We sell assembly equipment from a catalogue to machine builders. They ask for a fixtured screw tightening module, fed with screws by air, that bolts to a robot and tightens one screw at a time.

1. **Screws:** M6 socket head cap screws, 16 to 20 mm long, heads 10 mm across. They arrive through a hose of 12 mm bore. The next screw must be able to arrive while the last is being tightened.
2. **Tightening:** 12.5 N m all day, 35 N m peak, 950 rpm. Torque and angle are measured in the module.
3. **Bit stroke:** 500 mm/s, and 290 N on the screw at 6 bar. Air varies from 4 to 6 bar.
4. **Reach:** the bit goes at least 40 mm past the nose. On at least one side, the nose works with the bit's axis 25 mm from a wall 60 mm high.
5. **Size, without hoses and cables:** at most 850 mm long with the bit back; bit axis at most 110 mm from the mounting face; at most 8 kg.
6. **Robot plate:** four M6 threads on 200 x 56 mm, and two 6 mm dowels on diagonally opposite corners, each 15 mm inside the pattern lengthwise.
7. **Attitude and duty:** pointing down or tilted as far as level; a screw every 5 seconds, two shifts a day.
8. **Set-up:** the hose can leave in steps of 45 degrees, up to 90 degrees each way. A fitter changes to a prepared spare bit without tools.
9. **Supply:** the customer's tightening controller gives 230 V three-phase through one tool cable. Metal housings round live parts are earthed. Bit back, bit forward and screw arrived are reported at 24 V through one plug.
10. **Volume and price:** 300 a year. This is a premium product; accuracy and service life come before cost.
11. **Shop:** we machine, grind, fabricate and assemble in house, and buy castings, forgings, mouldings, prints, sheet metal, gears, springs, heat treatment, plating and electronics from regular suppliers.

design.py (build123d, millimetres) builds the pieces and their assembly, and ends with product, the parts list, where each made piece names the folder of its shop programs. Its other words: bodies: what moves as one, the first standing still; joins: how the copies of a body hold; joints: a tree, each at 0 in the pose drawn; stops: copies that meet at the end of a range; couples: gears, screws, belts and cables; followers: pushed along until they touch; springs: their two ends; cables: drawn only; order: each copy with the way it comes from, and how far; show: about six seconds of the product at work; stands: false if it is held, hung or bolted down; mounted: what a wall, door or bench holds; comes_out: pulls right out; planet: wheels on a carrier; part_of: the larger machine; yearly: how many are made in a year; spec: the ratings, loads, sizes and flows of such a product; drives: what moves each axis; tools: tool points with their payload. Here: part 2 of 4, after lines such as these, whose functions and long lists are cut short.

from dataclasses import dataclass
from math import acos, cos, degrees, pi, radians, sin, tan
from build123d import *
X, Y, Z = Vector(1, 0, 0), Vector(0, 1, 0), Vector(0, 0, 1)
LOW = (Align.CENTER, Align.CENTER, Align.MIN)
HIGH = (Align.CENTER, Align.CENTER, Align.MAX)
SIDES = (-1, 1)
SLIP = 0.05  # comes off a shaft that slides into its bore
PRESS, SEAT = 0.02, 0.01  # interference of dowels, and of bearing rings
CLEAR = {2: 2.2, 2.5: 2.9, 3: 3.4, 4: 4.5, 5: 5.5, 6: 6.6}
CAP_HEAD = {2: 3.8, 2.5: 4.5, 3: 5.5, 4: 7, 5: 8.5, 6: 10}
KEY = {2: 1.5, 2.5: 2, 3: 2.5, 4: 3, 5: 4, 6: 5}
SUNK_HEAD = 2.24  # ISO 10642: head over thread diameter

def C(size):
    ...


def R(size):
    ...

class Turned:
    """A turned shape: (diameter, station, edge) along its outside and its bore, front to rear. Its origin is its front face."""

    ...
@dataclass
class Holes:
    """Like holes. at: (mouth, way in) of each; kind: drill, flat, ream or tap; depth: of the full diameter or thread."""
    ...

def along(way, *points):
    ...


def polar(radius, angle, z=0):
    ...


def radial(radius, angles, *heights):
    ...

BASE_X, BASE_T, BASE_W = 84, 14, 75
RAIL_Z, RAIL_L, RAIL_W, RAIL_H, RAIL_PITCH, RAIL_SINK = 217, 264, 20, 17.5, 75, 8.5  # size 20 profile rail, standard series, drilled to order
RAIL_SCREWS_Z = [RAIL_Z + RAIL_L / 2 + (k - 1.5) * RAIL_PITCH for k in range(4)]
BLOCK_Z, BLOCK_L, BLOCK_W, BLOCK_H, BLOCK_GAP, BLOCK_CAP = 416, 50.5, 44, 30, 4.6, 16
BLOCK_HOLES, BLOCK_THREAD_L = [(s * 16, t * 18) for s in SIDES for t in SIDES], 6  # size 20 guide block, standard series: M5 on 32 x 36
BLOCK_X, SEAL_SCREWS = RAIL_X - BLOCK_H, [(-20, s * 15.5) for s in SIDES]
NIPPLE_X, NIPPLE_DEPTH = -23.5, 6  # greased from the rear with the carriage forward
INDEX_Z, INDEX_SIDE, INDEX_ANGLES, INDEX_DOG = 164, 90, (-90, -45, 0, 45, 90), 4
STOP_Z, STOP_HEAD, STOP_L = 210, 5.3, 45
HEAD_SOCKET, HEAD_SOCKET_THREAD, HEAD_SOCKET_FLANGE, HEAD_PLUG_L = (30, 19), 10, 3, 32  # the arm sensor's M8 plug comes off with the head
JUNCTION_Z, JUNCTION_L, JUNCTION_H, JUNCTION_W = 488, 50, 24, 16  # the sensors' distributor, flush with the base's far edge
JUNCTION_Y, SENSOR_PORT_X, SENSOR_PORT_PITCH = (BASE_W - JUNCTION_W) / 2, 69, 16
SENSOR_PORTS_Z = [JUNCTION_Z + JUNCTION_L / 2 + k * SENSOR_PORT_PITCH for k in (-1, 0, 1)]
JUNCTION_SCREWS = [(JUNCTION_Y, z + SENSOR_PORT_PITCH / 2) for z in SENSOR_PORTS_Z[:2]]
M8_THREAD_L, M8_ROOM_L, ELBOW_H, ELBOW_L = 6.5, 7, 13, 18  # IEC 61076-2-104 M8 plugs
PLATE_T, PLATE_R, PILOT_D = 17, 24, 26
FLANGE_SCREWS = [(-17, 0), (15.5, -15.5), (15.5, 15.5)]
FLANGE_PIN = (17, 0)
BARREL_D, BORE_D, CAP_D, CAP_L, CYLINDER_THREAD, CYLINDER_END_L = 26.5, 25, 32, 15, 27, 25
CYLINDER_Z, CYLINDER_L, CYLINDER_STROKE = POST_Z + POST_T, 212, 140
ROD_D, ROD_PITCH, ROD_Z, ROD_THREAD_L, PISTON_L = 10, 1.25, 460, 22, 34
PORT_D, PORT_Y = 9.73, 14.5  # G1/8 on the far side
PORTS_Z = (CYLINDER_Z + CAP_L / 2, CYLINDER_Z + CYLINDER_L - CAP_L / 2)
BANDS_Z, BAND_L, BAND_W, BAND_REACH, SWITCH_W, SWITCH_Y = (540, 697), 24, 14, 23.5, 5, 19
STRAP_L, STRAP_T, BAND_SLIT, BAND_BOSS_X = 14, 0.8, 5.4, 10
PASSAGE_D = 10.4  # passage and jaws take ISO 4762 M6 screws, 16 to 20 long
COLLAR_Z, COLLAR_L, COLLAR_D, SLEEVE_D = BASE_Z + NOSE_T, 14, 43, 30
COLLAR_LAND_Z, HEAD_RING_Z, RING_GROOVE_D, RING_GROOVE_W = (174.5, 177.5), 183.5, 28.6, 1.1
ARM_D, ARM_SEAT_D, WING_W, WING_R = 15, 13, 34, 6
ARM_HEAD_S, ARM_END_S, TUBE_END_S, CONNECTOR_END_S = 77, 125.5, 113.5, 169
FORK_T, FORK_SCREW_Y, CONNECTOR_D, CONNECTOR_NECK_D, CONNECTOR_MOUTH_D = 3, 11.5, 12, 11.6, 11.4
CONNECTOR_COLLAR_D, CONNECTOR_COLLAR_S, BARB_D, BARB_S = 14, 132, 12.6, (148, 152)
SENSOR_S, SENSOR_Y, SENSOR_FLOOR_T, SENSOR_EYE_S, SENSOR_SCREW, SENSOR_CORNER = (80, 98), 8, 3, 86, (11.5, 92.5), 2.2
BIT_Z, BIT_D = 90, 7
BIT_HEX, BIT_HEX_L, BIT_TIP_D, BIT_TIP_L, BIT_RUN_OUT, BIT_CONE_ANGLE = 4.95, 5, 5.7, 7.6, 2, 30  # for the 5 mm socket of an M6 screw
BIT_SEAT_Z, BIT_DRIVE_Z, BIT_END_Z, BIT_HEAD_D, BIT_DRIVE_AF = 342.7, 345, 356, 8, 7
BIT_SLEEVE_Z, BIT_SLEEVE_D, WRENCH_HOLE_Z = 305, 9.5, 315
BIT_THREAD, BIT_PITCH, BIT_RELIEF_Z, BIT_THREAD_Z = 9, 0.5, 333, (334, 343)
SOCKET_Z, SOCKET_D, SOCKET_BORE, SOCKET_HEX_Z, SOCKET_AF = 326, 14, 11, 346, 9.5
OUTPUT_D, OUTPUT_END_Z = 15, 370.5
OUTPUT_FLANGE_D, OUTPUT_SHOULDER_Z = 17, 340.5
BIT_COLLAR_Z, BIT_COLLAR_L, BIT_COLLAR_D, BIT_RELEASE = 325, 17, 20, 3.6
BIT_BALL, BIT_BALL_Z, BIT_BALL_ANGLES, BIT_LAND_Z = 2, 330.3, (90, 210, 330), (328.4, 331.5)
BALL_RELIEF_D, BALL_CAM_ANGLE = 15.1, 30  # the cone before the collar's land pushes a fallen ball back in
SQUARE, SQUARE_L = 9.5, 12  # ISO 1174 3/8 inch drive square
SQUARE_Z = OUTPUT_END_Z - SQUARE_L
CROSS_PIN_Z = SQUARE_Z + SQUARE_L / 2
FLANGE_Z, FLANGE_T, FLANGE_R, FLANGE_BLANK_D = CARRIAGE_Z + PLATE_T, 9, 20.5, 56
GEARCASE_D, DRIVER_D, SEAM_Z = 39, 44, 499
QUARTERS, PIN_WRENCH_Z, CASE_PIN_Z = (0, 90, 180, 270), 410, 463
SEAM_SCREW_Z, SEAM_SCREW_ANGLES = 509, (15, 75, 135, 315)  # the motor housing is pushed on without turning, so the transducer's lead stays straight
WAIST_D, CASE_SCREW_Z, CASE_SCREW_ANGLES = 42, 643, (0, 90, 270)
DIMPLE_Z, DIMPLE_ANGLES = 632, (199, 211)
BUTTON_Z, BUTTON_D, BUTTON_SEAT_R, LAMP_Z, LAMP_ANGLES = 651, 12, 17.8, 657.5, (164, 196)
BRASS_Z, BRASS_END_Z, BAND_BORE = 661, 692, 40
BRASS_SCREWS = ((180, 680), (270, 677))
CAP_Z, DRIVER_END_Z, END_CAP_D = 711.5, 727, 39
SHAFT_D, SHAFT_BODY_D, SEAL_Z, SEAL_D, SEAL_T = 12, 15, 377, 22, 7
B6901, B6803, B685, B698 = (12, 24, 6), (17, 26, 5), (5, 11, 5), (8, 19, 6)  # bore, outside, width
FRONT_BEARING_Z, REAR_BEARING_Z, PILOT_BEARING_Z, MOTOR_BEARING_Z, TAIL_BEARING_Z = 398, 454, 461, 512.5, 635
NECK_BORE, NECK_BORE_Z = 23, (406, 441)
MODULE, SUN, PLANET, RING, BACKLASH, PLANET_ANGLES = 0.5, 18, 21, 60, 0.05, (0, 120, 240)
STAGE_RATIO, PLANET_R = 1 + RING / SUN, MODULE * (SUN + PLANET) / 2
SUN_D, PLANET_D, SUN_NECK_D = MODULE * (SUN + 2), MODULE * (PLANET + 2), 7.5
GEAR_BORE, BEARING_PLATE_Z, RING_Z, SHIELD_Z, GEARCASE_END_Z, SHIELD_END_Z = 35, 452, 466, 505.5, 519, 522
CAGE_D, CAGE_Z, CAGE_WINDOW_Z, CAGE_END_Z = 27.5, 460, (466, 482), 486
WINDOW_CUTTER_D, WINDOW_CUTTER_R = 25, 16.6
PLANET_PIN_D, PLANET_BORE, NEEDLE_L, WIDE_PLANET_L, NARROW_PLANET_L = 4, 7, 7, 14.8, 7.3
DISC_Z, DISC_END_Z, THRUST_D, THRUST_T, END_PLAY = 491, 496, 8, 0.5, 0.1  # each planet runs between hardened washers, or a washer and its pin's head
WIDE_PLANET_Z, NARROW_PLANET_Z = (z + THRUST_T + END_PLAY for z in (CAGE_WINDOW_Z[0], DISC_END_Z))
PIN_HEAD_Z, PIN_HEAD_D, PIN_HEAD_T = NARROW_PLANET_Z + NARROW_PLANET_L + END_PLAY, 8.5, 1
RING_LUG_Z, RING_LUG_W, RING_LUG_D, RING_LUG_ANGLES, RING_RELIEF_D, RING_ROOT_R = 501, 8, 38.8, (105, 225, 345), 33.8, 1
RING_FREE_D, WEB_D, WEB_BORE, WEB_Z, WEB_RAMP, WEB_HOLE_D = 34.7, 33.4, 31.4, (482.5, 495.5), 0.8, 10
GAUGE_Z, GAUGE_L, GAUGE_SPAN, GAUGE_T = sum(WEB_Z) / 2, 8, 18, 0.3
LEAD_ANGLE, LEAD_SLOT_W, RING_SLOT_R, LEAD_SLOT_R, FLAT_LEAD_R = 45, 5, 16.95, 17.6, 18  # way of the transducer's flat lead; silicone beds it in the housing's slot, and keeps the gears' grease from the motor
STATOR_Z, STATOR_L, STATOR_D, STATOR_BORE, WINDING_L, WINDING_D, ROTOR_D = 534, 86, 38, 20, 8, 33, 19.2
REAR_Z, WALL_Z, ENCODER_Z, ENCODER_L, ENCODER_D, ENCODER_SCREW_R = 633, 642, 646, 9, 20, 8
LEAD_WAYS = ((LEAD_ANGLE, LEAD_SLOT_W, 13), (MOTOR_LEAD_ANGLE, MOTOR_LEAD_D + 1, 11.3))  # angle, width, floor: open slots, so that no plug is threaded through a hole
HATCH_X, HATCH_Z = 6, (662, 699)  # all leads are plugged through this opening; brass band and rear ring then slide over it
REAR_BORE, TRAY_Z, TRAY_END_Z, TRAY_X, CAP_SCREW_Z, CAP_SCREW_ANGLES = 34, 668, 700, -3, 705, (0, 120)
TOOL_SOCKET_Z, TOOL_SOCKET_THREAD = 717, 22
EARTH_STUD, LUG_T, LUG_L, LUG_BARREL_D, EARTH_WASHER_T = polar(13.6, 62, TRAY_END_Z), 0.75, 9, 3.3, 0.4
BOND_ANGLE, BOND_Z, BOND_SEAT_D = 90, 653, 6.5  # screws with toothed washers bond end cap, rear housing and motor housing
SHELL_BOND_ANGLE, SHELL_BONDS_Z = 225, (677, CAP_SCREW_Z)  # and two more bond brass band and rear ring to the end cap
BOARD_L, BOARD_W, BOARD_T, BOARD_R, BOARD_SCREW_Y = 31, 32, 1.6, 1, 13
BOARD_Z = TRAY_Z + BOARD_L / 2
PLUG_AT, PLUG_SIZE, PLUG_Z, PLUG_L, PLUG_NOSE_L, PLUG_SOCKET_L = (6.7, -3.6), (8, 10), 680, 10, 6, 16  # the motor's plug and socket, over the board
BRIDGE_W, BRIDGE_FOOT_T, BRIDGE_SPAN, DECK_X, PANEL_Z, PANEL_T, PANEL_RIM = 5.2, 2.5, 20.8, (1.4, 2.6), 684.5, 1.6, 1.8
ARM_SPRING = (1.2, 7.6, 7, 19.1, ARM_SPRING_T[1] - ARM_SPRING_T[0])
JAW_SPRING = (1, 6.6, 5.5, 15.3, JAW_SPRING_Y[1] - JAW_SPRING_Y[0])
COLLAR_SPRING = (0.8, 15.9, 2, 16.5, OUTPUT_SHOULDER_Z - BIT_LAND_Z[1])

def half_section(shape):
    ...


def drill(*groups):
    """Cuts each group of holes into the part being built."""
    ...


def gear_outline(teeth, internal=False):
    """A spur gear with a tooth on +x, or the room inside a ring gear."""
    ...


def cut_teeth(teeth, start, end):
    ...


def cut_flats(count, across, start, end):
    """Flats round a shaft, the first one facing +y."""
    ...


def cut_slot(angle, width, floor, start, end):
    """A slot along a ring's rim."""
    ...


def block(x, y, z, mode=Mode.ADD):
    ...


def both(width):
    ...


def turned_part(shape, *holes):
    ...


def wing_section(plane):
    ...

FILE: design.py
HOSE_CONNECTOR = Turned(
    [(ARM_SEAT_D - SLIP, TUBE_END_S, C(0.3)), (ARM_SEAT_D - SLIP, ARM_END_S), (CONNECTOR_NECK_D, ARM_END_S), (CONNECTOR_NECK_D, ARM_END_S + FORK_T + 0.2), (CONNECTOR_COLLAR_D, ARM_END_S + FORK_T + 0.2),
     (CONNECTOR_COLLAR_D, CONNECTOR_COLLAR_S), (CONNECTOR_D, CONNECTOR_COLLAR_S), (CONNECTOR_D, BARB_S[0]), (BARB_D, BARB_S[0]), (CONNECTOR_D, BARB_S[1]), (CONNECTOR_D, CONNECTOR_END_S, C(0.1))],
    [(PASSAGE_D, TUBE_END_S), (PASSAGE_D, CONNECTOR_END_S - (CONNECTOR_MOUTH_D - PASSAGE_D) / 2 / tan(radians(30))), (CONNECTOR_MOUTH_D, CONNECTOR_END_S)])


def make_hose_connector():
    return turned_part(HOSE_CONNECTOR)


FORK_HOLES = [Holes("screws", "drill", CLEAR[4], along(-Z, *[(0, s * FORK_SCREW_Y, FORK_T) for s in SIDES]), FORK_T, True, countersink=4 * SUNK_HEAD)]


def make_fork_plate():
    with BuildPart() as fork:
        extrude(wing_section(Plane.XY), FORK_T)
        with BuildSketch():
            with Locations((ARM_D / 2, 0)):
                SlotCenterToCenter(ARM_D, CONNECTOR_NECK_D + 0.3)
        extrude(amount=FORK_T, mode=Mode.SUBTRACT)
        drill(*FORK_HOLES)
    return fork.part


def coil(wire, outer, coils, free, fitted):
    return turned_part(Turned([(outer, 0), (outer, fitted)], [(outer - 2 * wire, 0), (outer - 2 * wire, fitted)]))


def make_arm_spring():
    return coil(*ARM_SPRING)


def make_jaw_spring():
    return coil(*JAW_SPRING)


def make_collar_spring():
    return coil(*COLLAR_SPRING)


# ================================================================ bit string
BIT = Turned(
    [(BIT_TIP_D, BIT_Z, C(0.4)), (BIT_TIP_D, BIT_Z + BIT_TIP_L, R(BIT_RUN_OUT)), (BIT_D, BIT_Z + BIT_TIP_L + (BIT_D - BIT_TIP_D) / 2 / tan(radians(BIT_CONE_ANGLE))), (BIT_D, BIT_SEAT_Z),
     (BIT_HEAD_D, BIT_SEAT_Z + (BIT_HEAD_D - BIT_D) / 2), (BIT_HEAD_D, BIT_END_Z, C(0.4))])


def make_bit():
    with BuildPart() as bit:
        revolve(half_section(BIT), Axis.Z)
        for facing in range(30, 360, 60):
            with BuildSketch(Plane.XZ.rotated((0, 0, facing))):
                with Locations((BIT_HEX / 2, BIT_HEX_L + BIT_RUN_OUT)):
                    RectangleRounded(BIT_D, 2 * BIT_TIP_L, BIT_RUN_OUT, align=(Align.MIN, Align.MAX))
            extrude(amount=BIT_D / 2, both=True, mode=Mode.SUBTRACT)
        cut_flats(6, BIT_DRIVE_AF, BIT_DRIVE_Z - BIT_Z, BIT.length)
    return bit.part


SHANK_D, BIT_GROOVE_D, BIT_GROOVE_W, BIT_RELIEF_D = SOCKET_BORE - SLIP, SOCKET_D - 2 * BIT_BALL, 2, BIT_THREAD - 0.7
BIT_SLEEVE = Turned(
    [(8.4, BIT_SLEEVE_Z), (BIT_SLEEVE_D, BIT_SLEEVE_Z + 4), (BIT_SLEEVE_D, SOCKET_Z), (SHANK_D, SOCKET_Z, C(0.3)), (SHANK_D, BIT_BALL_Z - BIT_GROOVE_W / 2), (BIT_GROOVE_D, BIT_BALL_Z - BIT_GROOVE_W / 2),
     (BIT_GROOVE_D, BIT_BALL_Z + BIT_GROOVE_W / 2), (SHANK_D, BIT_BALL_Z + BIT_GROOVE_W / 2), (SHANK_D, BIT_RELIEF_Z), (BIT_RELIEF_D, BIT_RELIEF_Z), (BIT_RELIEF_D, BIT_THREAD_Z[0]),
     (BIT_THREAD, BIT_THREAD_Z[0]), (BIT_THREAD, BIT_THREAD_Z[1], C(0.3))],
    [(BIT_D + SLIP, BIT_SLEEVE_Z), (BIT_D + SLIP, BIT_THREAD_Z[1], C(0.3))])
BIT_SLEEVE_HOLES = [Holes("hook wrench holes", "drill", 2, radial(BIT_SLEEVE_D / 2, (135, 315), WRENCH_HOLE_Z - BIT_SLEEVE_Z), 1.4, True)]


def make_bit_sleeve():
    return turned_part(BIT_SLEEVE, *BIT_SLEEVE_HOLES)


ADAPTER_Z, ADAPTER_THREAD_Z, ADAPTER_PILOT_D = BIT_RELIEF_Z + 0.3, BIT_THREAD_Z[1] + 0.8, BIT_DRIVE_AF + 0.1
BIT_ADAPTER = Turned(
    [(SHANK_D, ADAPTER_Z, C(0.2)), (SHANK_D, BIT_END_Z, C(0.7))],
    [(BIT_THREAD, ADAPTER_Z), (BIT_THREAD, ADAPTER_THREAD_Z), (BIT_THREAD - BIT_PITCH, ADAPTER_THREAD_Z), (BIT_THREAD - BIT_PITCH, BIT_DRIVE_Z), (ADAPTER_PILOT_D, BIT_DRIVE_Z), (ADAPTER_PILOT_D, BIT_END_Z)])


def cut_hexagon(across, length):
    with BuildSketch() as socket:
        RegularPolygon(across / 2, 6, major_radius=False)
    extrude(socket.sketch, length, mode=Mode.SUBTRACT)


def make_bit_adapter():
    with BuildPart() as adapter:
        revolve(half_section(BIT_ADAPTER), Axis.Z)
        cut_flats(6, SOCKET_AF - SLIP, SOCKET_HEX_Z - ADAPTER_Z, BIT_ADAPTER.length)
        cut_hexagon(BIT_DRIVE_AF + SLIP, BIT_ADAPTER.length)
    return adapter.part


BIT_LAND_D = SOCKET_D + 0.1
BALL_CAM_Z = BIT_LAND_Z[0] - (BALL_RELIEF_D - BIT_LAND_D) / 2 / tan(radians(BALL_CAM_ANGLE))
SNAP_Z = BIT_LAND_Z[0] - 0.5 / sin(radians(BALL_CAM_ANGLE)) + (BIT_LAND_D - SOCKET_D) / 2 / tan(radians(BALL_CAM_ANGLE))  # the collar's cone rests on the snap ring
SOCKET_PILOT_D, SOCKET_L, BIT_COLLAR_END_Z = 9.7, BIT_END_Z + 0.5 - SOCKET_Z, BIT_COLLAR_Z + BIT_COLLAR_L
OUTPUT_ADAPTER = Turned(
    [(SOCKET_D, SOCKET_Z, C(0.3)), (SOCKET_D, SNAP_Z - 0.5), (SOCKET_D - 1, SNAP_Z - 0.5), (SOCKET_D - 1, SNAP_Z + 0.5), (SOCKET_D, SNAP_Z + 0.5), (SOCKET_D, OUTPUT_SHOULDER_Z),
     (OUTPUT_FLANGE_D, OUTPUT_SHOULDER_Z), (OUTPUT_FLANGE_D, BIT_COLLAR_END_Z), (OUTPUT_D, BIT_COLLAR_END_Z), (OUTPUT_D, OUTPUT_END_Z, C(0.5))],
    [(SOCKET_BORE, SOCKET_Z, C(0.4)), (SOCKET_BORE, SOCKET_HEX_Z), (SOCKET_PILOT_D, SOCKET_HEX_Z), (SOCKET_PILOT_D, OUTPUT_END_Z, C(0.6))])
OUTPUT_ADAPTER_HOLES = [
    Holes("ball seats", "drill", BIT_BALL - 0.1, radial(SOCKET_D / 2, BIT_BALL_ANGLES, BIT_BALL_Z - SOCKET_Z), 1.7, True, (BIT_BALL + 0.1, 1.3)),
    Holes("cross pin", "drill", 3, radial(OUTPUT_D / 2, [0], CROSS_PIN_Z - SOCKET_Z), OUTPUT_D, True),
]
SOCKET_FLAT, SOCKET_CORNER = (SQUARE + 0.1) / 2, 3.8
SQUARE_SOCKET = [tuple(Vector(*p).rotate(Axis.Z, 90 * k))[:2] for k in range(4) for p in ((SOCKET_FLAT, SOCKET_CORNER), (SOCKET_CORNER, SOCKET_FLAT))]


def make_output_adapter():
    with BuildPart() as adapter:
        revolve(half_section(OUTPUT_ADAPTER), Axis.Z)
        cut_hexagon(SOCKET_AF, SOCKET_L)
        with BuildSketch(Plane.XY.offset(OUTPUT_ADAPTER.length)):
            Polygon(*SQUARE_SOCKET, align=None)
        extrude(amount=-SQUARE_L, mode=Mode.SUBTRACT)
        drill(*OUTPUT_ADAPTER_HOLES)
    return adapter.part


BIT_COLLAR = Turned(
    [(BIT_COLLAR_D, BIT_COLLAR_Z, C(1.5)), (BIT_COLLAR_D, BIT_COLLAR_END_Z, C(0.8))],
    [(BALL_RELIEF_D, BIT_COLLAR_Z), (BALL_RELIEF_D, BALL_CAM_Z), (BIT_LAND_D, BIT_LAND_Z[0]), (BIT_LAND_D, BIT_LAND_Z[1]), (16.2, BIT_LAND_Z[1]), (16.2, OUTPUT_SHOULDER_Z - BIT_RELEASE),
     (OUTPUT_FLANGE_D + 0.4, OUTPUT_SHOULDER_Z - BIT_RELEASE), (OUTPUT_FLANGE_D + 0.4, BIT_COLLAR_END_Z, C(0.2))])


def make_bit_collar():
    return turned_part(BIT_COLLAR)


# ================================================================ driver
RING_THREAD_Z, FRONT_SEAT_Z = FLANGE_Z + 6, FRONT_BEARING_Z + B6901[2]
GEAR_HOUSING = Turned(
    [(FLANGE_BLANK_D, FLANGE_Z), (FLANGE_BLANK_D, FLANGE_Z + FLANGE_T), (34, FLANGE_Z + FLANGE_T), (34, 408, R(15)), (29, 416, R(15)), (29, 433.5), (GEARCASE_D, 447.5, R(40)),
     (GEARCASE_D, SEAM_Z), (GEARCASE_D - SLIP, SEAM_Z + 0.5), (GEARCASE_D - SLIP, GEARCASE_END_Z, C(0.5))],
    [(PILOT_D, FLANGE_Z), (PILOT_D, RING_THREAD_Z), (PILOT_D - 1, RING_THREAD_Z), (PILOT_D - 1, RING_THREAD_Z + 2), (B6901[1], RING_THREAD_Z + 2.5), (B6901[1], FRONT_SEAT_Z), (21, FRONT_SEAT_Z),
     (21, NECK_BORE_Z[0]), *[(NECK_BORE, z) for z in NECK_BORE_Z], (32.5, BEARING_PLATE_Z), (GEAR_BORE, BEARING_PLATE_Z), (GEAR_BORE, GEARCASE_END_Z, C(0.3))])
GEAR_HOUSING_HOLES = [
    Holes("flange screws", "tap", 4, along(Z, *[(*p, 0) for p in FLANGE_SCREWS]), FLANGE_T, True),
    Holes("flange dowel", "ream", 4 - PRESS, along(Z, (*FLANGE_PIN, 0)), 5),
    Holes("pin wrench", "drill", 4, radial(17, QUARTERS, PIN_WRENCH_Z - FLANGE_Z), 2, point=118),
    Holes("case pins", "drill", 3, radial(GEARCASE_D / 2, QUARTERS, CASE_PIN_Z - FLANGE_Z), 2.1, True),
    Holes("seam screws", "drill", 3.2, radial(GEARCASE_D / 2, SEAM_SCREW_ANGLES, SEAM_SCREW_Z - FLANGE_Z), 2.1, True),
]
GEARCASE_SLOTS = [*[(a, RING_LUG_W) for a in RING_LUG_ANGLES], (LEAD_ANGLE, LEAD_SLOT_W)]  # angle and width, under the motor housing


def make_gear_housing():
    with BuildPart() as housing:
        revolve(half_section(GEAR_HOUSING), Axis.Z)
        with BuildSketch() as flange:
            Circle(FLANGE_R)
            Rectangle(FLANGE_R, 2 * FLANGE_R, align=(Align.MIN, Align.CENTER))
            fillet(flange.vertices().group_by(Axis.X)[-1], 4)
        with BuildSketch():
            Circle(FLANGE_BLANK_D)
            add(flange.sketch, mode=Mode.SUBTRACT)
        extrude(housing.pending_faces[-1], FLANGE_T, mode=Mode.SUBTRACT)
        for angle, width in GEARCASE_SLOTS:
            cut_slot(angle, width, CAGE_D / 2, RING_LUG_Z - FLANGE_Z, GEAR_HOUSING.length)
        drill(*GEAR_HOUSING_HOLES)
    return housing.part


WRENCH_SLOT, RELIEF_D, RELIEF_L = (3, 1.5), PILOT_D - 1.6, 2
BEARING_RING = Turned(
    [(PILOT_D - SLIP, SEAL_Z - 2, C(0.5)), (PILOT_D - SLIP, FLANGE_Z - RELIEF_L), (RELIEF_D, FLANGE_Z - RELIEF_L), (RELIEF_D, FLANGE_Z), (PILOT_D, FLANGE_Z),
     (PILOT_D, RING_THREAD_Z - 0.8, C(0.6)), (B6901[1] - SLIP, RING_THREAD_Z - 0.8), (B6901[1] - SLIP, FRONT_BEARING_Z, C(0.3))],
    [(SEAL_D, SEAL_Z - 2, C(0.4)), (SEAL_D, SEAL_Z + SEAL_T), (20, SEAL_Z + SEAL_T), (20, FRONT_BEARING_Z)])


def make_bearing_ring():
    with BuildPart() as ring:
        revolve(half_section(BEARING_RING), Axis.Z)
        Box(2 * PILOT_D, *WRENCH_SLOT, align=LOW, mode=Mode.SUBTRACT)
    return ring.part


CLIP_Z, CLIP_GROOVE_D, REAR_SHOULDER_Z = FRONT_BEARING_Z - 1.1, 11.5, REAR_BEARING_Z + B6803[2]
OUTPUT_SHAFT = Turned(
    [(SHAFT_D, SQUARE_Z, C(1)), (SHAFT_D, CLIP_Z), (CLIP_GROOVE_D, CLIP_Z), (CLIP_GROOVE_D, FRONT_BEARING_Z), (SHAFT_D + SEAT, FRONT_BEARING_Z), (SHAFT_D + SEAT, FRONT_SEAT_Z), (SHAFT_BODY_D, FRONT_SEAT_Z),
     (SHAFT_BODY_D, REAR_BEARING_Z - 3), (B6803[0] + SEAT, REAR_BEARING_Z), (B6803[0] + SEAT, REAR_SHOULDER_Z), (19.5, REAR_SHOULDER_Z), (19.5, CAGE_Z), (CAGE_D, CAGE_Z, C(0.3)), (CAGE_D, CAGE_END_Z, C(0.3))],
    [(0, SQUARE_Z), (0, PILOT_BEARING_Z - 1), (8, PILOT_BEARING_Z - 1), (8, PILOT_BEARING_Z), (B685[1] - SEAT, PILOT_BEARING_Z), (B685[1] - SEAT, CAGE_WINDOW_Z[0]), (B685[1] + 0.4, CAGE_WINDOW_Z[0] + 0.5),
     (B685[1] + 0.4, CAGE_END_Z, C(0.3))])
OUTPUT_SHAFT_HOLES = [
    Holes("planet pins", "ream", PLANET_PIN_D - PRESS, along(-Z, *[polar(PLANET_R, a, OUTPUT_SHAFT.length) for a in PLANET_ANGLES]), 24),
    Holes("cross pin", "drill", 3, radial(SQUARE / 2, [0], CROSS_PIN_Z - SQUARE_Z), SQUARE, True),
]


def make_output_shaft():
    with BuildPart() as shaft:
        revolve(half_section(OUTPUT_SHAFT), Axis.Z)
        cut_flats(4, SQUARE, 0, SQUARE_L)
        with Locations((0, 0, CAGE_WINDOW_Z[0] - SQUARE_Z)), PolarLocations(WINDOW_CUTTER_R, len(PLANET_ANGLES)):
            Cylinder(WINDOW_CUTTER_D / 2, CAGE_WINDOW_Z[1] - CAGE_WINDOW_Z[0], align=LOW, mode=Mode.SUBTRACT)
        drill(*OUTPUT_SHAFT_HOLES)
    return shaft.part


SKIRT_BORE, SKIRT_END_Z, CASE_PIN_L = CAGE_D + 1, RING_Z - 0.5, 4
BEARING_PLATE = Turned(
    [(GEAR_BORE - SLIP, BEARING_PLATE_Z, C(0.3)), (GEAR_BORE - SLIP, SKIRT_END_Z, C(0.3))],
    [(23, BEARING_PLATE_Z), (23, REAR_BEARING_Z - 0.2), (B6803[1], REAR_BEARING_Z - 0.2), (B6803[1], REAR_SHOULDER_Z, C(0.3)), (SKIRT_BORE, REAR_SHOULDER_Z), (SKIRT_BORE, SKIRT_END_Z, C(0.3))])
BEARING_PLATE_HOLES = [Holes("case pins", "flat", 3, radial(GEAR_BORE / 2, QUARTERS, CASE_PIN_Z - BEARING_PLATE_Z), 2.1)]  # blind, so that no pin can reach the planet cage


def make_bearing_plate():
    return turned_part(BEARING_PLATE, *BEARING_PLATE_HOLES)


RING_PILOT_D, RING_END_Z = MODULE * (RING - 2), SHIELD_Z - END_PLAY
RING_GEAR = Turned(
    [(RING_FREE_D, RING_Z, C(0.3)), (RING_FREE_D, WEB_Z[0]), (WEB_D, WEB_Z[0] + WEB_RAMP, R(1)), (WEB_D, WEB_Z[1] - WEB_RAMP, R(1)), (GEAR_BORE - SLIP, WEB_Z[1]), (GEAR_BORE - SLIP, RING_LUG_Z),
     (RING_LUG_D, RING_LUG_Z, C(0.3)), (RING_LUG_D, RING_END_Z, C(0.3))],
    [(RING_PILOT_D, RING_Z, C(0.5)), (RING_PILOT_D, WEB_Z[0]), (WEB_BORE, WEB_Z[0]), (WEB_BORE, WEB_Z[1]), (RING_PILOT_D, WEB_Z[1]), (RING_PILOT_D, RING_END_Z, C(0.5))])
RING_GEAR_HOLES = [Holes("windows", "drill", WEB_HOLE_D, radial(WEB_D / 2, range(LEAD_ANGLE - 30, 360, 60), GAUGE_Z - RING_Z), 2, True)]


def lugged_rim():
    with BuildSketch() as rim:
        Circle(RING_RELIEF_D / 2)
        with PolarLocations(0, len(RING_LUG_ANGLES), start_angle=RING_LUG_ANGLES[0]):
            Rectangle(RING_LUG_D, RING_LUG_W - SLIP, align=(Align.MIN, Align.CENTER))
        fillet([v for v in rim.vertices() if Vector(v).length < RING_LUG_D / 2], RING_ROOT_R)
    return rim.sketch


def make_ring_gear():
    with BuildPart() as ring:
        revolve(half_section(RING_GEAR), Axis.Z)
        with BuildSketch(Plane.XY.offset(RING_LUG_Z - RING_Z)) as between_lugs:
            Circle(DRIVER_D / 2)
            add(lugged_rim(), mode=Mode.SUBTRACT)
        extrude(between_lugs.sketch, RING_END_Z - RING_LUG_Z, dir=Z, mode=Mode.SUBTRACT)
        cut_slot(LEAD_ANGLE, LEAD_SLOT_W, RING_SLOT_R, GAUGE_Z - RING_Z, RING_GEAR.length)
        drill(*RING_GEAR_HOLES)
        extrude(gear_outline(RING, internal=True), RING_GEAR.length, dir=Z, mode=Mode.SUBTRACT)
    return ring.part


def planet_blank(z, length):
    return Turned([(PLANET_D, z, C(0.3)), (PLANET_D, z + length, C(0.3))], [(PLANET_BORE, z, C(0.2)), (PLANET_BORE, z + length, C(0.2))])


WIDE_PLANET, NARROW_PLANET = planet_blank(WIDE_PLANET_Z, WIDE_PLANET_L), planet_blank(NARROW_PLANET_Z, NARROW_PLANET_L)


def planet(blank):
    with BuildPart() as gear:
        revolve(half_section(blank), Axis.Z)
        cut_teeth(PLANET, 0, blank.length)
    return gear.part


def make_wide_planet():
    return planet(WIDE_PLANET)


def make_narrow_planet():
    return planet(NARROW_PLANET)


NARROW_PLANET_PIN = Turned([(PLANET_PIN_D, DISC_Z, C(0.4)), (PLANET_PIN_D, PIN_HEAD_Z), (PIN_HEAD_D, PIN_HEAD_Z), (PIN_HEAD_D, PIN_HEAD_Z + PIN_HEAD_T, C(0.2))])


def make_narrow_planet_pin():
    return turned_part(NARROW_PLANET_PIN)


SUN_Z, NECK_ROOT_R = (CAGE_WINDOW_Z[0] + 0.5, WIDE_PLANET_Z + WIDE_PLANET_L), 1
BOSS_D, BOSS_END_Z = 4, NARROW_PLANET_Z - 2 * END_PLAY  # the carrier's end float stops on the rotor's sun
FIRST_CARRIER = Turned(
    [(B685[0], PILOT_BEARING_Z, C(0.3)), (B685[0], CAGE_WINDOW_Z[0]), (6.5, CAGE_WINDOW_Z[0]), (6.5, SUN_Z[0]), (SUN_D, SUN_Z[0], C(0.3)), (SUN_D, SUN_Z[1]), (SUN_NECK_D, SUN_Z[1]), (SUN_NECK_D, DISC_Z, R(NECK_ROOT_R)),
     (CAGE_D, DISC_Z, C(0.3)), (CAGE_D, DISC_END_Z, C(0.3)), (BOSS_D, DISC_END_Z), (BOSS_D, BOSS_END_Z)])
FIRST_CARRIER_HOLES = [Holes("planet pins", "ream", PLANET_PIN_D - PRESS, along(-Z, *[polar(PLANET_R, a, DISC_END_Z - FIRST_CARRIER.z) for a in PLANET_ANGLES]), DISC_END_Z - DISC_Z, True)]


def make_first_carrier():
    with BuildPart() as carrier:
        revolve(half_section(FIRST_CARRIER), Axis.Z)
        cut_teeth(SUN, *[z - PILOT_BEARING_Z for z in SUN_Z])
        drill(*FIRST_CARRIER_HOLES)
    return carrier.part


ROTOR_SEAT_Z, HUB_Z, HUB_BORE = MOTOR_BEARING_Z + B6901[2], ENCODER_Z + 0.5, 6
BORE_CLIP_D, BORE_CLIP_W, BORE_CLIP_T = 25.2, 1.3, 1.2  # DIN 472 24 x 1.2
SHIELD_BORE = 16  # lets a sleeve press the bearing onto the rotor by its inner ring
FRONT_SHIELD = Turned(
    [(GEAR_BORE - SLIP, SHIELD_Z, C(0.5)), (GEAR_BORE - SLIP, GEARCASE_END_Z), (GEARCASE_D - 2 * SLIP, GEARCASE_END_Z), (GEARCASE_D - 2 * SLIP, SHIELD_END_Z, C(0.3))],
    [(SHIELD_BORE, SHIELD_Z), (SHIELD_BORE, MOTOR_BEARING_Z - 1), (20, MOTOR_BEARING_Z - 1), (20, MOTOR_BEARING_Z), (B6901[1], MOTOR_BEARING_Z), (B6901[1], ROTOR_SEAT_Z), (BORE_CLIP_D, ROTOR_SEAT_Z),
     (BORE_CLIP_D, ROTOR_SEAT_Z + BORE_CLIP_W), (B6901[1], ROTOR_SEAT_Z + BORE_CLIP_W), (B6901[1], SHIELD_END_Z, C(0.5))])

FRONT_SHIELD_HOLES = [Holes("seam screws", "tap", 3, radial(GEAR_BORE / 2, SEAM_SCREW_ANGLES, SEAM_SCREW_Z - SHIELD_Z), 6.5)]


def make_front_shield():
    with BuildPart() as shield:
        revolve(half_section(FRONT_SHIELD), Axis.Z)
        cut_slot(LEAD_ANGLE, LEAD_SLOT_W, LEAD_SLOT_R, 0, FRONT_SHIELD.length)
        drill(*FRONT_SHIELD_HOLES)
    return shield.part


JOURNAL_D, TAIL_D = B6901[0] + 0.006, B698[0] + 0.008  # k5 and m5
ROTOR_SHAFT = Turned(
    [(SUN_D, NARROW_PLANET_Z, C(0.3)), (SUN_D, PIN_HEAD_Z), (SUN_NECK_D, PIN_HEAD_Z), (SUN_NECK_D, MOTOR_BEARING_Z, R(NECK_ROOT_R)), (JOURNAL_D, MOTOR_BEARING_Z, C(0.4)), (JOURNAL_D, ROTOR_SEAT_Z), (15, ROTOR_SEAT_Z),
     (15, STATOR_Z), (SHAFT_D - SLIP, STATOR_Z), (SHAFT_D - SLIP, STATOR_Z + STATOR_L), (11, STATOR_Z + STATOR_L + 2), (11, TAIL_BEARING_Z), (TAIL_D, TAIL_BEARING_Z), (TAIL_D, HUB_Z, C(0.3)),
     (HUB_BORE - SLIP, HUB_Z), (HUB_BORE - SLIP, HUB_Z + 6, C(0.3))])


def make_rotor_shaft():
    with BuildPart() as shaft:
        revolve(half_section(ROTOR_SHAFT), Axis.Z)
        cut_teeth(SUN, 0, PIN_HEAD_Z - NARROW_PLANET_Z)
    return shaft.part


def bond_hole(diameter, z, wall, angle=BOND_ANGLE):
    """A bond screw's clearance hole, under a bare seat for its toothed washer."""
    return Holes("bond screw", "drill", CLEAR[3], radial(diameter / 2, [angle], z), wall, True, (BOND_SEAT_D, EARTH_WASHER_T))


WINDING_ROOM_D = 37
MOTOR_HOUSING = Turned(
    [(41.5, SEAM_Z), (DRIVER_D, SEAM_Z + 3, R(4)), (DRIVER_D, 632, R(10)), (WAIST_D, 639, R(3)), (WAIST_D, BRASS_Z)],
    [(GEARCASE_D, SEAM_Z, C(0.5)), (GEARCASE_D, SHIELD_END_Z), (WINDING_ROOM_D, SHIELD_END_Z), (WINDING_ROOM_D, STATOR_Z), (STATOR_D, STATOR_Z), (STATOR_D, BRASS_Z, C(0.5))])
MOTOR_HOUSING_HOLES = [
    Holes("seam screws", "drill", 3.2, radial(DRIVER_D / 2, SEAM_SCREW_ANGLES, SEAM_SCREW_Z - SEAM_Z), 2.6, True, countersink=3 * SUNK_HEAD),
    Holes("dimples", "drill", 2, radial(DRIVER_D / 2, DIMPLE_ANGLES, DIMPLE_Z - SEAM_Z), 0.8, point=118),
    Holes("case screws", "drill", CLEAR[2.5], radial(WAIST_D / 2, CASE_SCREW_ANGLES, CASE_SCREW_Z - SEAM_Z), 2, True, countersink=2.5 * SUNK_HEAD),
    Holes("button", "drill", BUTTON_D + 0.2, radial(WAIST_D / 2, [180], BUTTON_Z - SEAM_Z), 3, True),
    Holes("lamps", "drill", 3.1, radial(WAIST_D / 2, LAMP_ANGLES, LAMP_Z - SEAM_Z), 2, True),
    bond_hole(WAIST_D, BOND_Z - SEAM_Z, 2),
]


def make_motor_housing():
    return turned_part(MOTOR_HOUSING, *MOTOR_HOUSING_HOLES)


REAR_D = BAND_BORE - SLIP
REAR_HOUSING = Turned(
    [(STATOR_D - SLIP, REAR_Z, C(0.5)), (STATOR_D - SLIP, BRASS_Z), (REAR_D, BRASS_Z), (REAR_D, CAP_Z, C(0.4))],
    [(B698[1] + SEAT, REAR_Z, C(0.5)), (B698[1] + SEAT, WALL_Z), (12.2, WALL_Z), (12.2, ENCODER_Z), (30, ENCODER_Z), (30, TRAY_Z - 6), (REAR_BORE, TRAY_Z - 4), (REAR_BORE, CAP_Z, C(0.5))])
REAR_HOUSING_HOLES = [
    Holes("case screws", "tap", 2.5, radial(STATOR_D / 2, CASE_SCREW_ANGLES, CASE_SCREW_Z - REAR_Z), 5),
    Holes("button", "tap", 8, radial(STATOR_D / 2, [180], BUTTON_Z - REAR_Z), 4.6, True, (BUTTON_D + 0.2, STATOR_D / 2 - BUTTON_SEAT_R), pitch=0.75),
    Holes("lamps", "drill", 3.1, radial(STATOR_D / 2, LAMP_ANGLES, LAMP_Z - REAR_Z), 4, True),
    Holes("cap screws", "drill", CLEAR[2.5], radial(REAR_D / 2, CAP_SCREW_ANGLES, CAP_SCREW_Z - REAR_Z), 3, True),
    Holes("encoder screws", "tap", 2, along(Z, *[(0, s * ENCODER_SCREW_R, WALL_Z - REAR_Z) for s in SIDES]), ENCODER_Z - WALL_Z, True, countersink=0),
    Holes("bond thread", "tap", 3, radial(STATOR_D / 2, [BOND_ANGLE], BOND_Z - REAR_Z), 4, True),
    bond_hole(REAR_D, CAP_SCREW_Z - REAR_Z, 3),
    Holes("shell screws", "drill", CLEAR[3], radial(REAR_D / 2, [SHELL_BOND_ANGLE], *[z - REAR_Z for z in SHELL_BONDS_Z]), 3, True),
]


def make_rear_housing():
    with BuildPart() as housing:
        revolve(half_section(REAR_HOUSING), Axis.Z)
        block((HATCH_X, BAND_BORE), both(BAND_BORE), [z - REAR_Z for z in HATCH_Z], Mode.SUBTRACT)
        for way in LEAD_WAYS:
            cut_slot(*way, 0, TRAY_Z - REAR_Z)
        drill(*REAR_HOUSING_HOLES)
    return housing.part


BRASS_BAND = Turned([(DRIVER_D, BRASS_Z, C(0.8)), (DRIVER_D, BRASS_END_Z, C(0.3))], [(BAND_BORE, BRASS_Z, C(0.3)), (BAND_BORE, BRASS_END_Z)])
BRASS_BAND_HOLES = [
    Holes("set screws", "tap", 2, [p for a, z in BRASS_SCREWS for p in radial(DRIVER_D / 2, [a], z - BRASS_Z)], 2, True),
    bond_hole(DRIVER_D, SHELL_BONDS_Z[0] - BRASS_Z, 2, SHELL_BOND_ANGLE),
]


def make_brass_band():
    return turned_part(BRASS_BAND, *BRASS_BAND_HOLES)


REAR_RING = Turned([(DRIVER_D, BRASS_END_Z, C(0.3)), (DRIVER_D, CAP_Z, C(0.8))], [(BAND_BORE, BRASS_END_Z, C(0.3)), (BAND_BORE, CAP_Z)])
REAR_RING_HOLES = [
    Holes("cap screws", "drill", CLEAR[2.5], radial(DRIVER_D / 2, CAP_SCREW_ANGLES, CAP_SCREW_Z - BRASS_END_Z), 2, True, countersink=2.5 * SUNK_HEAD),
    Holes("room for bond screw's head", "drill", BOND_SEAT_D, radial(DRIVER_D / 2, [BOND_ANGLE], CAP_SCREW_Z - BRASS_END_Z), 2.3, True),
    bond_hole(DRIVER_D, SHELL_BONDS_Z[1] - BRASS_END_Z, 2, SHELL_BOND_ANGLE),
]


def make_rear_ring():
    return turned_part(REAR_RING, *REAR_RING_HOLES)


SOCKET_THREAD_Z, CAP_BORE = TOOL_SOCKET_Z - 10, TOOL_SOCKET_THREAD - 1.5
END_CAP = Turned(
    [(REAR_BORE - SLIP, TRAY_Z, C(0.5)), (REAR_BORE - SLIP, CAP_Z), (END_CAP_D, CAP_Z), (END_CAP_D, DRIVER_END_Z, R(1.5))],
    [(CAP_BORE, TRAY_Z), (CAP_BORE, SOCKET_THREAD_Z), (TOOL_SOCKET_THREAD, SOCKET_THREAD_Z), (TOOL_SOCKET_THREAD, TOOL_SOCKET_Z), (32, TOOL_SOCKET_Z), (32, DRIVER_END_Z, C(0.5))])
END_CAP_HOLES = [
    Holes("board screws", "tap", 2, along(-X, *[(TRAY_X, s * BOARD_SCREW_Y, BOARD_Z - TRAY_Z) for s in SIDES]), 4.8),
    Holes("cap screws", "tap", 2.5, radial(REAR_BORE / 2, CAP_SCREW_ANGLES, CAP_SCREW_Z - TRAY_Z), (REAR_BORE - CAP_BORE) / 2, True),
    Holes("bond thread", "tap", 3, radial(REAR_BORE / 2, [BOND_ANGLE], CAP_SCREW_Z - TRAY_Z), (REAR_BORE - CAP_BORE) / 2, True),
    Holes("shell screws", "tap", 3, radial(REAR_BORE / 2, [SHELL_BOND_ANGLE], *[z - TRAY_Z for z in SHELL_BONDS_Z]), (REAR_BORE - CAP_BORE) / 2, True),
    Holes("earth stud", "tap", 3, along(Z, EARTH_STUD - Z * TRAY_Z), 6),
]


def make_end_cap():
    with BuildPart() as cap:
        revolve(half_section(END_CAP), Axis.Z)
        block((TRAY_X, REAR_BORE), both(REAR_BORE), (0, TRAY_END_Z - TRAY_Z), Mode.SUBTRACT)
        drill(*END_CAP_HOLES)
    return cap.part


BOARD_X = TRAY_X + BOARD_T
BRIDGE_HOLES = [Holes("board screws", "drill", 2.4, along(-X, *[(BOARD_X + BRIDGE_FOOT_T, s * BOARD_SCREW_Y, 0) for s in SIDES]), BRIDGE_FOOT_T, True)]


def make_plug_bridge():  # stands on the board under its two screws and holds the motor's socket 4 clear of it
    with BuildPart() as bridge:
        block((BOARD_X, BOARD_X + BRIDGE_FOOT_T), both(BOARD_W - 0.6), both(BRIDGE_W))
        block((BOARD_X, DECK_X[1]), both(BRIDGE_SPAN + 1), both(BRIDGE_W))
        with BuildSketch(Plane.XY.offset(PANEL_Z - BOARD_Z)), Locations(PLUG_AT):
            RectangleRounded(*[size + 2 * PANEL_RIM for size in PLUG_SIZE], 1)
            Rectangle(*[size + 0.2 for size in PLUG_SIZE], mode=Mode.SUBTRACT)
        extrude(amount=PANEL_T)
        block((BOARD_X, DECK_X[0]), both(BRIDGE_SPAN - 1.4), both(BRIDGE_W), Mode.SUBTRACT)
        drill(*BRIDGE_HOLES)
    return bridge.part


def make_tool_board():
    with BuildPart() as board:
        with BuildSketch():
            RectangleRounded(BOARD_L, BOARD_W, BOARD_R)
            with GridLocations(0, 2 * BOARD_SCREW_Y, 1, 2):
                Circle(CLEAR[2] / 2, mode=Mode.SUBTRACT)
        extrude(amount=BOARD_T)
    return board.part


# ================================================================ bought parts
def socketed(outside, key, depth):
    """A screw with a hexagon socket in its upper end; outside runs from its tip to that end."""
    top = outside[-1][1]
    with BuildPart() as screw:
        with Locations((0, 0, outside[0][1])):
            add(turned_part(Turned(outside)))
        with BuildSketch(Plane.XY.offset(top)):
            RegularPolygon(key / 2, 6, major_radius=False)
        extrude(amount=-depth, mode=Mode.SUBTRACT)
    return screw.part


def make_cap_screw(d, length):  # ISO 4762
    return socketed([(d, -length, C(0.12 * d)), (d, 0), (CAP_HEAD[d], 0), (CAP_HEAD[d], d, C(0.1 * d))], KEY[d], 0.55 * d)


def make_sunk_screw(d, length):  # ISO 10642
    return socketed([(d, -length, C(0.1 * d)), (d, -0.62 * d), (SUNK_HEAD * d, 0)], 0.62 * d, 0.44 * d)


def make_button_screw(d, length):  # ISO 7380
    return socketed([(d, -length, C(0.12 * d)), (d, 0), (1.9 * d, 0), (1.9 * d, 0.08 * d), (1.6 * d, 0.36 * d, R(d / 2)), (0.85 * d, 0.55 * d)], 0.6 * d, 0.35 * d)


def make_set_screw(d, length):  # ISO 4026
    return socketed([(d, -length, C(0.12 * d)), (d, 0)], d / 2, 0.39 * length)


def make_index_screw():  # ISO 4028, dog point
    return socketed([(INDEX_DOG, -12), (INDEX_DOG, -9), (6, -9, C(0.5)), (6, 0)], 3, 3.5)


def hexagon(across, height):
    corners = across / cos(radians(30))
    with BuildPart() as nut:
        with BuildSketch():
            RegularPolygon(across / 2, 6, major_radius=False)
        extrude(amount=height)
        edge = min((corners - across) / 2, 1)
        revolve(half_section(Turned([(across, 0), (corners + 0.2, edge), (corners + 0.2, height - edge), (across, height)])), Axis.Z, mode=Mode.INTERSECT)
    return nut.part


def make_nut(d, across, height):
    with BuildPart() as nut:
        add(hexagon(across, height))
        Cylinder(d / 2, height, align=LOW, mode=Mode.SUBTRACT)
    return nut.part


def make_stop_screw():  # ISO 4017 M8
    with BuildPart() as screw:
        add(hexagon(13, STOP_HEAD))
        Cylinder(4, STOP_L, align=HIGH)
        chamfer(screw.edges().group_by(Axis.Z)[0], 0.6)
    return screw.part


def make_dowel(d, length):
    return turned_part(Turned([(d, 0, C(0.1 * d)), (d, length, C(0.1 * d))]))


def make_spring_pin(d, length):  # ISO 8752
    with BuildPart() as pin:
        with Locations((0, 0, -length)):
            add(turned_part(Turned([(0.8 * d, 0), (d, 0.2 * d), (d, length - 0.2 * d), (0.8 * d, length)], [(0.6 * d, 0), (0.6 * d, length)])))
        Box(0.12 * d, d, length, align=(Align.CENTER, Align.MAX, Align.MAX), mode=Mode.SUBTRACT)
    return pin.part


def make_ball(d):
    with BuildPart() as ball:
        Sphere(d / 2)
    return ball.part


def make_sleeve(bore, outside, length):
    return turned_part(Turned([(outside, 0), (outside, length)], [(bore, 0), (bore, length)]))


def ball_row(bore, outside, width, play=0, mode=Mode.ADD):
    with Locations((0, 0, width / 2)):
        Torus((bore + outside) / 4, 0.14 * (outside - bore) + play, mode=mode)


def make_inner_ring(bore, outside, width):
    race = bore + 0.32 * (outside - bore)
    with BuildPart() as ring:
        revolve(half_section(Turned([(race, 0), (race, width)], [(bore, 0, C(0.2)), (bore, width, C(0.2))])), Axis.Z)
        ball_row(bore, outside, width, 0.03, Mode.SUBTRACT)
    return ring.part


def make_outer_ring(bore, outside, width):
    shield = bore + 0.32 * (outside - bore) + 0.2
    rim = outside - 0.3 * (outside - bore)
    with BuildPart() as ring:
        revolve(half_section(Turned([(outside, 0, C(0.3)), (outside, width, C(0.3))], [(rim, 0), (rim, 0.3), (shield, 0.3), (shield, width - 0.3), (rim, width - 0.3), (rim, width)])), Axis.Z)
        ball_row(bore, outside, width)
    return ring.part


def make_circlip():  # DIN 471 12 x 1
    with BuildPart() as clip:
        with BuildSketch():
            with Locations((0, 0.35)):
                Circle(7.2)
            Rectangle(10, 9, align=(Align.CENTER, Align.MAX))
            Circle(9, mode=Mode.INTERSECT)
            Circle(CLIP_GROOVE_D / 2, mode=Mode.SUBTRACT)
            Rectangle(3.3, 12, align=(Align.CENTER, Align.MAX), mode=Mode.SUBTRACT)
            with Locations((-3.35, -6.5), (3.35, -6.5)):
                Circle(0.85, mode=Mode.SUBTRACT)
        extrude(amount=1)
    return clip.part


def make_bore_clip():  # DIN 472 24 x 1.2
    with BuildPart() as clip:
        with BuildSketch():
            Circle(BORE_CLIP_D / 2)
            with Locations((0, -0.5)):
                Circle(BORE_CLIP_D / 2 - 2.1, mode=Mode.SUBTRACT)
            with Locations((0, -BORE_CLIP_D / 2)):
                Rectangle(13, 9)
            Circle(BORE_CLIP_D / 2, mode=Mode.INTERSECT)
            Rectangle(5.2, BORE_CLIP_D, align=(Align.CENTER, Align.MAX), mode=Mode.SUBTRACT)
            with Locations((-4.6, -9.7), (4.6, -9.7)):
                Circle(1, mode=Mode.SUBTRACT)
        extrude(amount=BORE_CLIP_T)
    return clip.part


def make_snap_ring():  # DIN 7993 A14
    with BuildPart() as ring:
        Torus(SOCKET_D / 2, 0.5, major_angle=330)
    return ring.part


def make_retaining_ring():
    with BuildPart() as ring:
        add(make_sleeve(RING_GROOVE_D, 36, 1))
        block((0, SLEEVE_D), both(3), (0, 1), Mode.SUBTRACT)
    return ring.part


def make_shaft_seal():
    return turned_part(Turned(
        [(SEAL_D + 0.2, 0, C(0.3)), (SEAL_D + 0.2, SEAL_T, C(0.3))],
        [(SHAFT_D + 1.5, 0), (SHAFT_D, 4), (SHAFT_D, 4.8), (SHAFT_D + 2, 6), (SHAFT_D + 4.4, 6), (SHAFT_D + 4.4, 2), (SEAL_D - 3, 2), (SEAL_D - 3, SEAL_T)]))


def rail_section(play):
    w, waist, h = RAIL_W / 2 + play, RAIL_W / 2 - 2.7 + play, RAIL_H + play
    half = [(0, w), (-7.5, w), (-10, waist), (-11, waist), (-13.5, w), (-h + 2.5, w), (-h, w - 2.5)]
    with BuildSketch() as section:
        Polygon(*half, *[(x, -y) for x, y in half[::-1]], align=None)
    return section.sketch


def make_rail():
    with BuildPart() as rail:
        extrude(rail_section(0), RAIL_L, dir=Z)
        drill(Holes("screws", "drill", 6, along(X, *[(-RAIL_H, 0, z - RAIL_Z) for z in RAIL_SCREWS_Z]), RAIL_H, True, (9.5, RAIL_SINK)))
    return rail.part


def on_rail(length, inset, *holes):
    with BuildPart() as slider:
        block((inset - BLOCK_H, -BLOCK_GAP), both(BLOCK_W - inset), both(length))
        chamfer(slider.edges().filter_by(Axis.Z).group_by(Axis.X)[0], 0.6)
        extrude(rail_section(0.15), length, both=True, mode=Mode.SUBTRACT)
        drill(*holes)
    return slider.part


def make_guide_block():
    return on_rail(BLOCK_L, 0, Holes("screws", "flat", 5, along(X, *[(-BLOCK_H, y, z) for y, z in BLOCK_HOLES]), BLOCK_THREAD_L),
                   Holes("seal screws", "flat", 3, [((*p, s * BLOCK_L / 2), -s * Z) for p in SEAL_SCREWS for s in SIDES], 7))


def make_block_seal():
    return on_rail(BLOCK_CAP, 1, Holes("screws", "drill", CLEAR[3], along(-Z, *[(*p, BLOCK_CAP / 2) for p in SEAL_SCREWS]), BLOCK_CAP, True),
                   Holes("grease nipple", "flat", 6, along(-Z, (NIPPLE_X, 0, BLOCK_CAP / 2)), NIPPLE_DEPTH))


def make_grease_nipple():  # DIN 71412 A M6
    with BuildPart() as nipple:
        Cylinder(3, 5.5, align=HIGH)
        add(hexagon(7, 3))
        with Locations((0, 0, 3)):
            add(turned_part(Turned([(6, 0), (4.9, 1.4), (4.9, 2.8), (6.5, 3.8), (6.5, 4.9), (3.2, 7.5)])))
    return nipple.part


def make_cylinder_body():
    front, rear = CAP_L, CYLINDER_L - CAP_L
    shape = Turned(
        [(CYLINDER_THREAD, -CYLINDER_END_L, C(1)), (CYLINDER_THREAD, 0), (CAP_D, 0, C(0.5)), (CAP_D, front, C(1)), (BARREL_D, front), (BARREL_D, rear), (CAP_D, rear, C(1)), (CAP_D, CYLINDER_L, C(1.5)),
         (24, CYLINDER_L), (24, CYLINDER_L + 1.5), (CYLINDER_THREAD, CYLINDER_L + 3.5), (CYLINDER_THREAD, CYLINDER_L + CYLINDER_END_L, C(2))],
        [(ROD_D + 0.2, -CYLINDER_END_L), (ROD_D + 0.2, front + 4), (BORE_D, front + 4), (BORE_D, rear - 4), (0, rear - 4), (0, CYLINDER_L + CYLINDER_END_L)])
    with BuildPart() as body:
        with Locations((0, 0, shape.z)):
            add(turned_part(shape))
        drill(Holes("ports", "flat", PORT_D, along(-Y, *[(0, CAP_D / 2, z - CYLINDER_Z) for z in PORTS_Z]), 8, counterbore=(13.5, CAP_D / 2 - PORT_Y)),
              Holes("pivot", "drill", 9, along(X, (-CAP_D / 2, 0, CYLINDER_L + 4)), CAP_D, True))
    return body.part


PISTON_Z = CYLINDER_Z + CYLINDER_L - CAP_L - 4 - PISTON_L
CYLINDER_ROD = Turned([(ROD_D, ROD_Z, C(0.7)), (ROD_D, PISTON_Z), (BORE_D - 0.2, PISTON_Z), (BORE_D - 0.2, PISTON_Z + PISTON_L)])


def make_cylinder_rod():
    with BuildPart() as rod:
        revolve(half_section(CYLINDER_ROD), Axis.Z)
        cut_flats(2, 9, ROD_THREAD_L, ROD_THREAD_L + 4.5)
    return rod.part


def make_throttle():
    with BuildPart() as valve:
        Cylinder(PORT_D / 2, 5.5, align=HIGH)
        Cylinder(6.5, 15, align=LOW)
        with Locations((0, 0, 15)):
            add(hexagon(11, 4))
            Cylinder(2.5, 8, align=LOW)
        with Locations(Location((0, 0, 9), (0, 90, 0))):
            Cylinder(5.5, 20, align=LOW)
            Cylinder(3, 20, align=LOW, mode=Mode.SUBTRACT)
        Cylinder(2, 18, mode=Mode.SUBTRACT)
    return valve.part


SWITCH_EYE = Holes("screw", "drill", 5.3, along(-X, (BAND_BOSS_X, -SWITCH_Y, 0)), BAND_BOSS_X + SWITCH_W / 2 - 0.4, True)


def make_switch_band():
    with BuildPart() as band:
        Cylinder(BARREL_D / 2 + STRAP_T, STRAP_L)
        with BuildSketch(Plane.YZ):
            Polygon((0, -STRAP_L / 2), (0, STRAP_L / 2), (-BARREL_D / 2, BAND_L / 2), (-BAND_REACH, BAND_L / 2), (-BAND_REACH, -BAND_L / 2), (-BARREL_D / 2, -BAND_L / 2), align=None)
        extrude(amount=BAND_W / 2, both=True)
        with Locations(Plane((0, -SWITCH_Y, 0), z_dir=X)):
            Cylinder(4.4, BAND_BOSS_X, align=LOW)
        Cylinder(BARREL_D / 2, BAND_L, mode=Mode.SUBTRACT)
        block(both(BAND_SLIT), (0, -BAND_REACH), both(BAND_L), Mode.SUBTRACT)
        drill(SWITCH_EYE, Holes("thread", "flat", 5, along(-X, (0, -SWITCH_Y, 0)), BAND_W / 2 - 0.4))
    return band.part


def make_cylinder_switch():
    with BuildPart() as switch:
        block(both(SWITCH_W), (0.5 - BAND_REACH, -BARREL_D / 2), both(BAND_L))
        drill(SWITCH_EYE)
    return switch.part


SENSOR_TOP_T, SENSOR_BACK_Y = -5, 15


def make_screw_sensor():
    with BuildPart() as sensor:
        block((SENSOR_TOP_T, SENSOR_FLOOR_T), (SENSOR_Y, SENSOR_BACK_Y), (2, SENSOR_S[1] - SENSOR_S[0] - 2))
        with Locations(Plane((0, SENSOR_Y, SENSOR_EYE_S - SENSOR_S[0]), z_dir=-Y)):
            Cylinder(1.95, SENSOR_Y - PASSAGE_D / 2 - 0.1, align=LOW)
        drill(Holes("screw", "drill", 2.7, along(X, (SENSOR_TOP_T, SENSOR_SCREW[0], SENSOR_SCREW[1] - SENSOR_S[0])), SENSOR_FLOOR_T - SENSOR_TOP_T, True))
    return sensor.part


def round_socket(thread, length, flange, shell, height, pins, pin_circle, tails):
    """A screw-in socket with a keyed insert; its flange seats on z = 0."""
    with BuildPart() as socket:
        Cylinder(thread / 2, length, align=HIGH)
        Cylinder(flange / 2, 2, align=LOW)
        Cylinder(shell / 2, height, align=LOW)
        with Locations((0, 0, height)):
            Cylinder(shell / 2 - 1, height - 2, align=HIGH, mode=Mode.SUBTRACT)
            with Locations((shell / 2 - 1, 0)):
                Box(1.6, 1.6, height, align=HIGH)
        with Locations((0, 0, -length - tails)), PolarLocations(pin_circle, pins):
            Cylinder(0.5, length + tails + height - 1, align=LOW)
    return socket.part


SENSOR_PORTS = [(SENSOR_PORT_X - BASE_X, JUNCTION_W / 2, z - JUNCTION_Z) for z in SENSOR_PORTS_Z]
JUNCTION_HOLES = [Holes("screws", "drill", CLEAR[3], along(X, *[(-JUNCTION_H, 0, z - JUNCTION_Z) for _, z in JUNCTION_SCREWS]), JUNCTION_H, True)]


def make_sensor_distributor():  # three M8 ports and an M12 trunk plug
    with BuildPart() as distributor:
        block((-JUNCTION_H, 0), both(JUNCTION_W), (0, JUNCTION_L))
        chamfer(distributor.edges().filter_by(Axis.Z), 1)
        with Locations((-JUNCTION_H / 2, 0, JUNCTION_L)):
            add(round_socket(12, 2, 14, 12, 12, 5, 2.5, 0))
        with Locations(*[Plane(p, z_dir=Y).location for p in SENSOR_PORTS]):
            Cylinder(4, M8_ROOM_L, align=HIGH, mode=Mode.SUBTRACT)
            Cylinder(2.7, M8_ROOM_L, align=HIGH)
        drill(*JUNCTION_HOLES)
    return distributor.part


def make_tool_socket():
    return round_socket(TOOL_SOCKET_THREAD, 8, 28, 23, DRIVER_END_Z - TOOL_SOCKET_Z - 0.5, 16, 7.5, 2)


def make_head_socket():  # M8 A-coded
    with BuildPart() as socket:
        Cylinder(HEAD_SOCKET_THREAD / 2, 12, align=HIGH)
        Cylinder(6.5, HEAD_SOCKET_FLANGE, align=LOW)
        with Locations((0, 0, HEAD_SOCKET_FLANGE)):
            Cylinder(4, M8_ROOM_L, align=HIGH, mode=Mode.SUBTRACT)
            Cylinder(2.7, M8_ROOM_L, align=HIGH)
    return socket.part


def make_head_plug():
    with BuildPart() as plug:
        revolve(half_section(Turned([(10, 0, C(0.5)), (10, 8, C(0.5)), (8, 8), (9, 9), (9, 22), (5, HEAD_PLUG_L)])), Axis.Z)
        Cylinder(4, M8_THREAD_L, align=HIGH)
        Cylinder(2.8, M8_THREAD_L, align=HIGH, mode=Mode.SUBTRACT)
    return plug.part


def make_sensor_plug():
    with BuildPart() as plug:
        revolve(half_section(Turned([(10, 0, C(0.5)), (10, 6, C(0.5)), (8, 6), (10, 7), (10, ELBOW_H + 5.5, C(1))])), Axis.Z)
        with Locations(Plane((0, 0, ELBOW_H), z_dir=X)):
            Cone(4.2, 3, ELBOW_L, align=LOW)
        Cylinder(4, M8_THREAD_L, align=HIGH)
        Cylinder(2.8, M8_THREAD_L, align=HIGH, mode=Mode.SUBTRACT)
    return plug.part
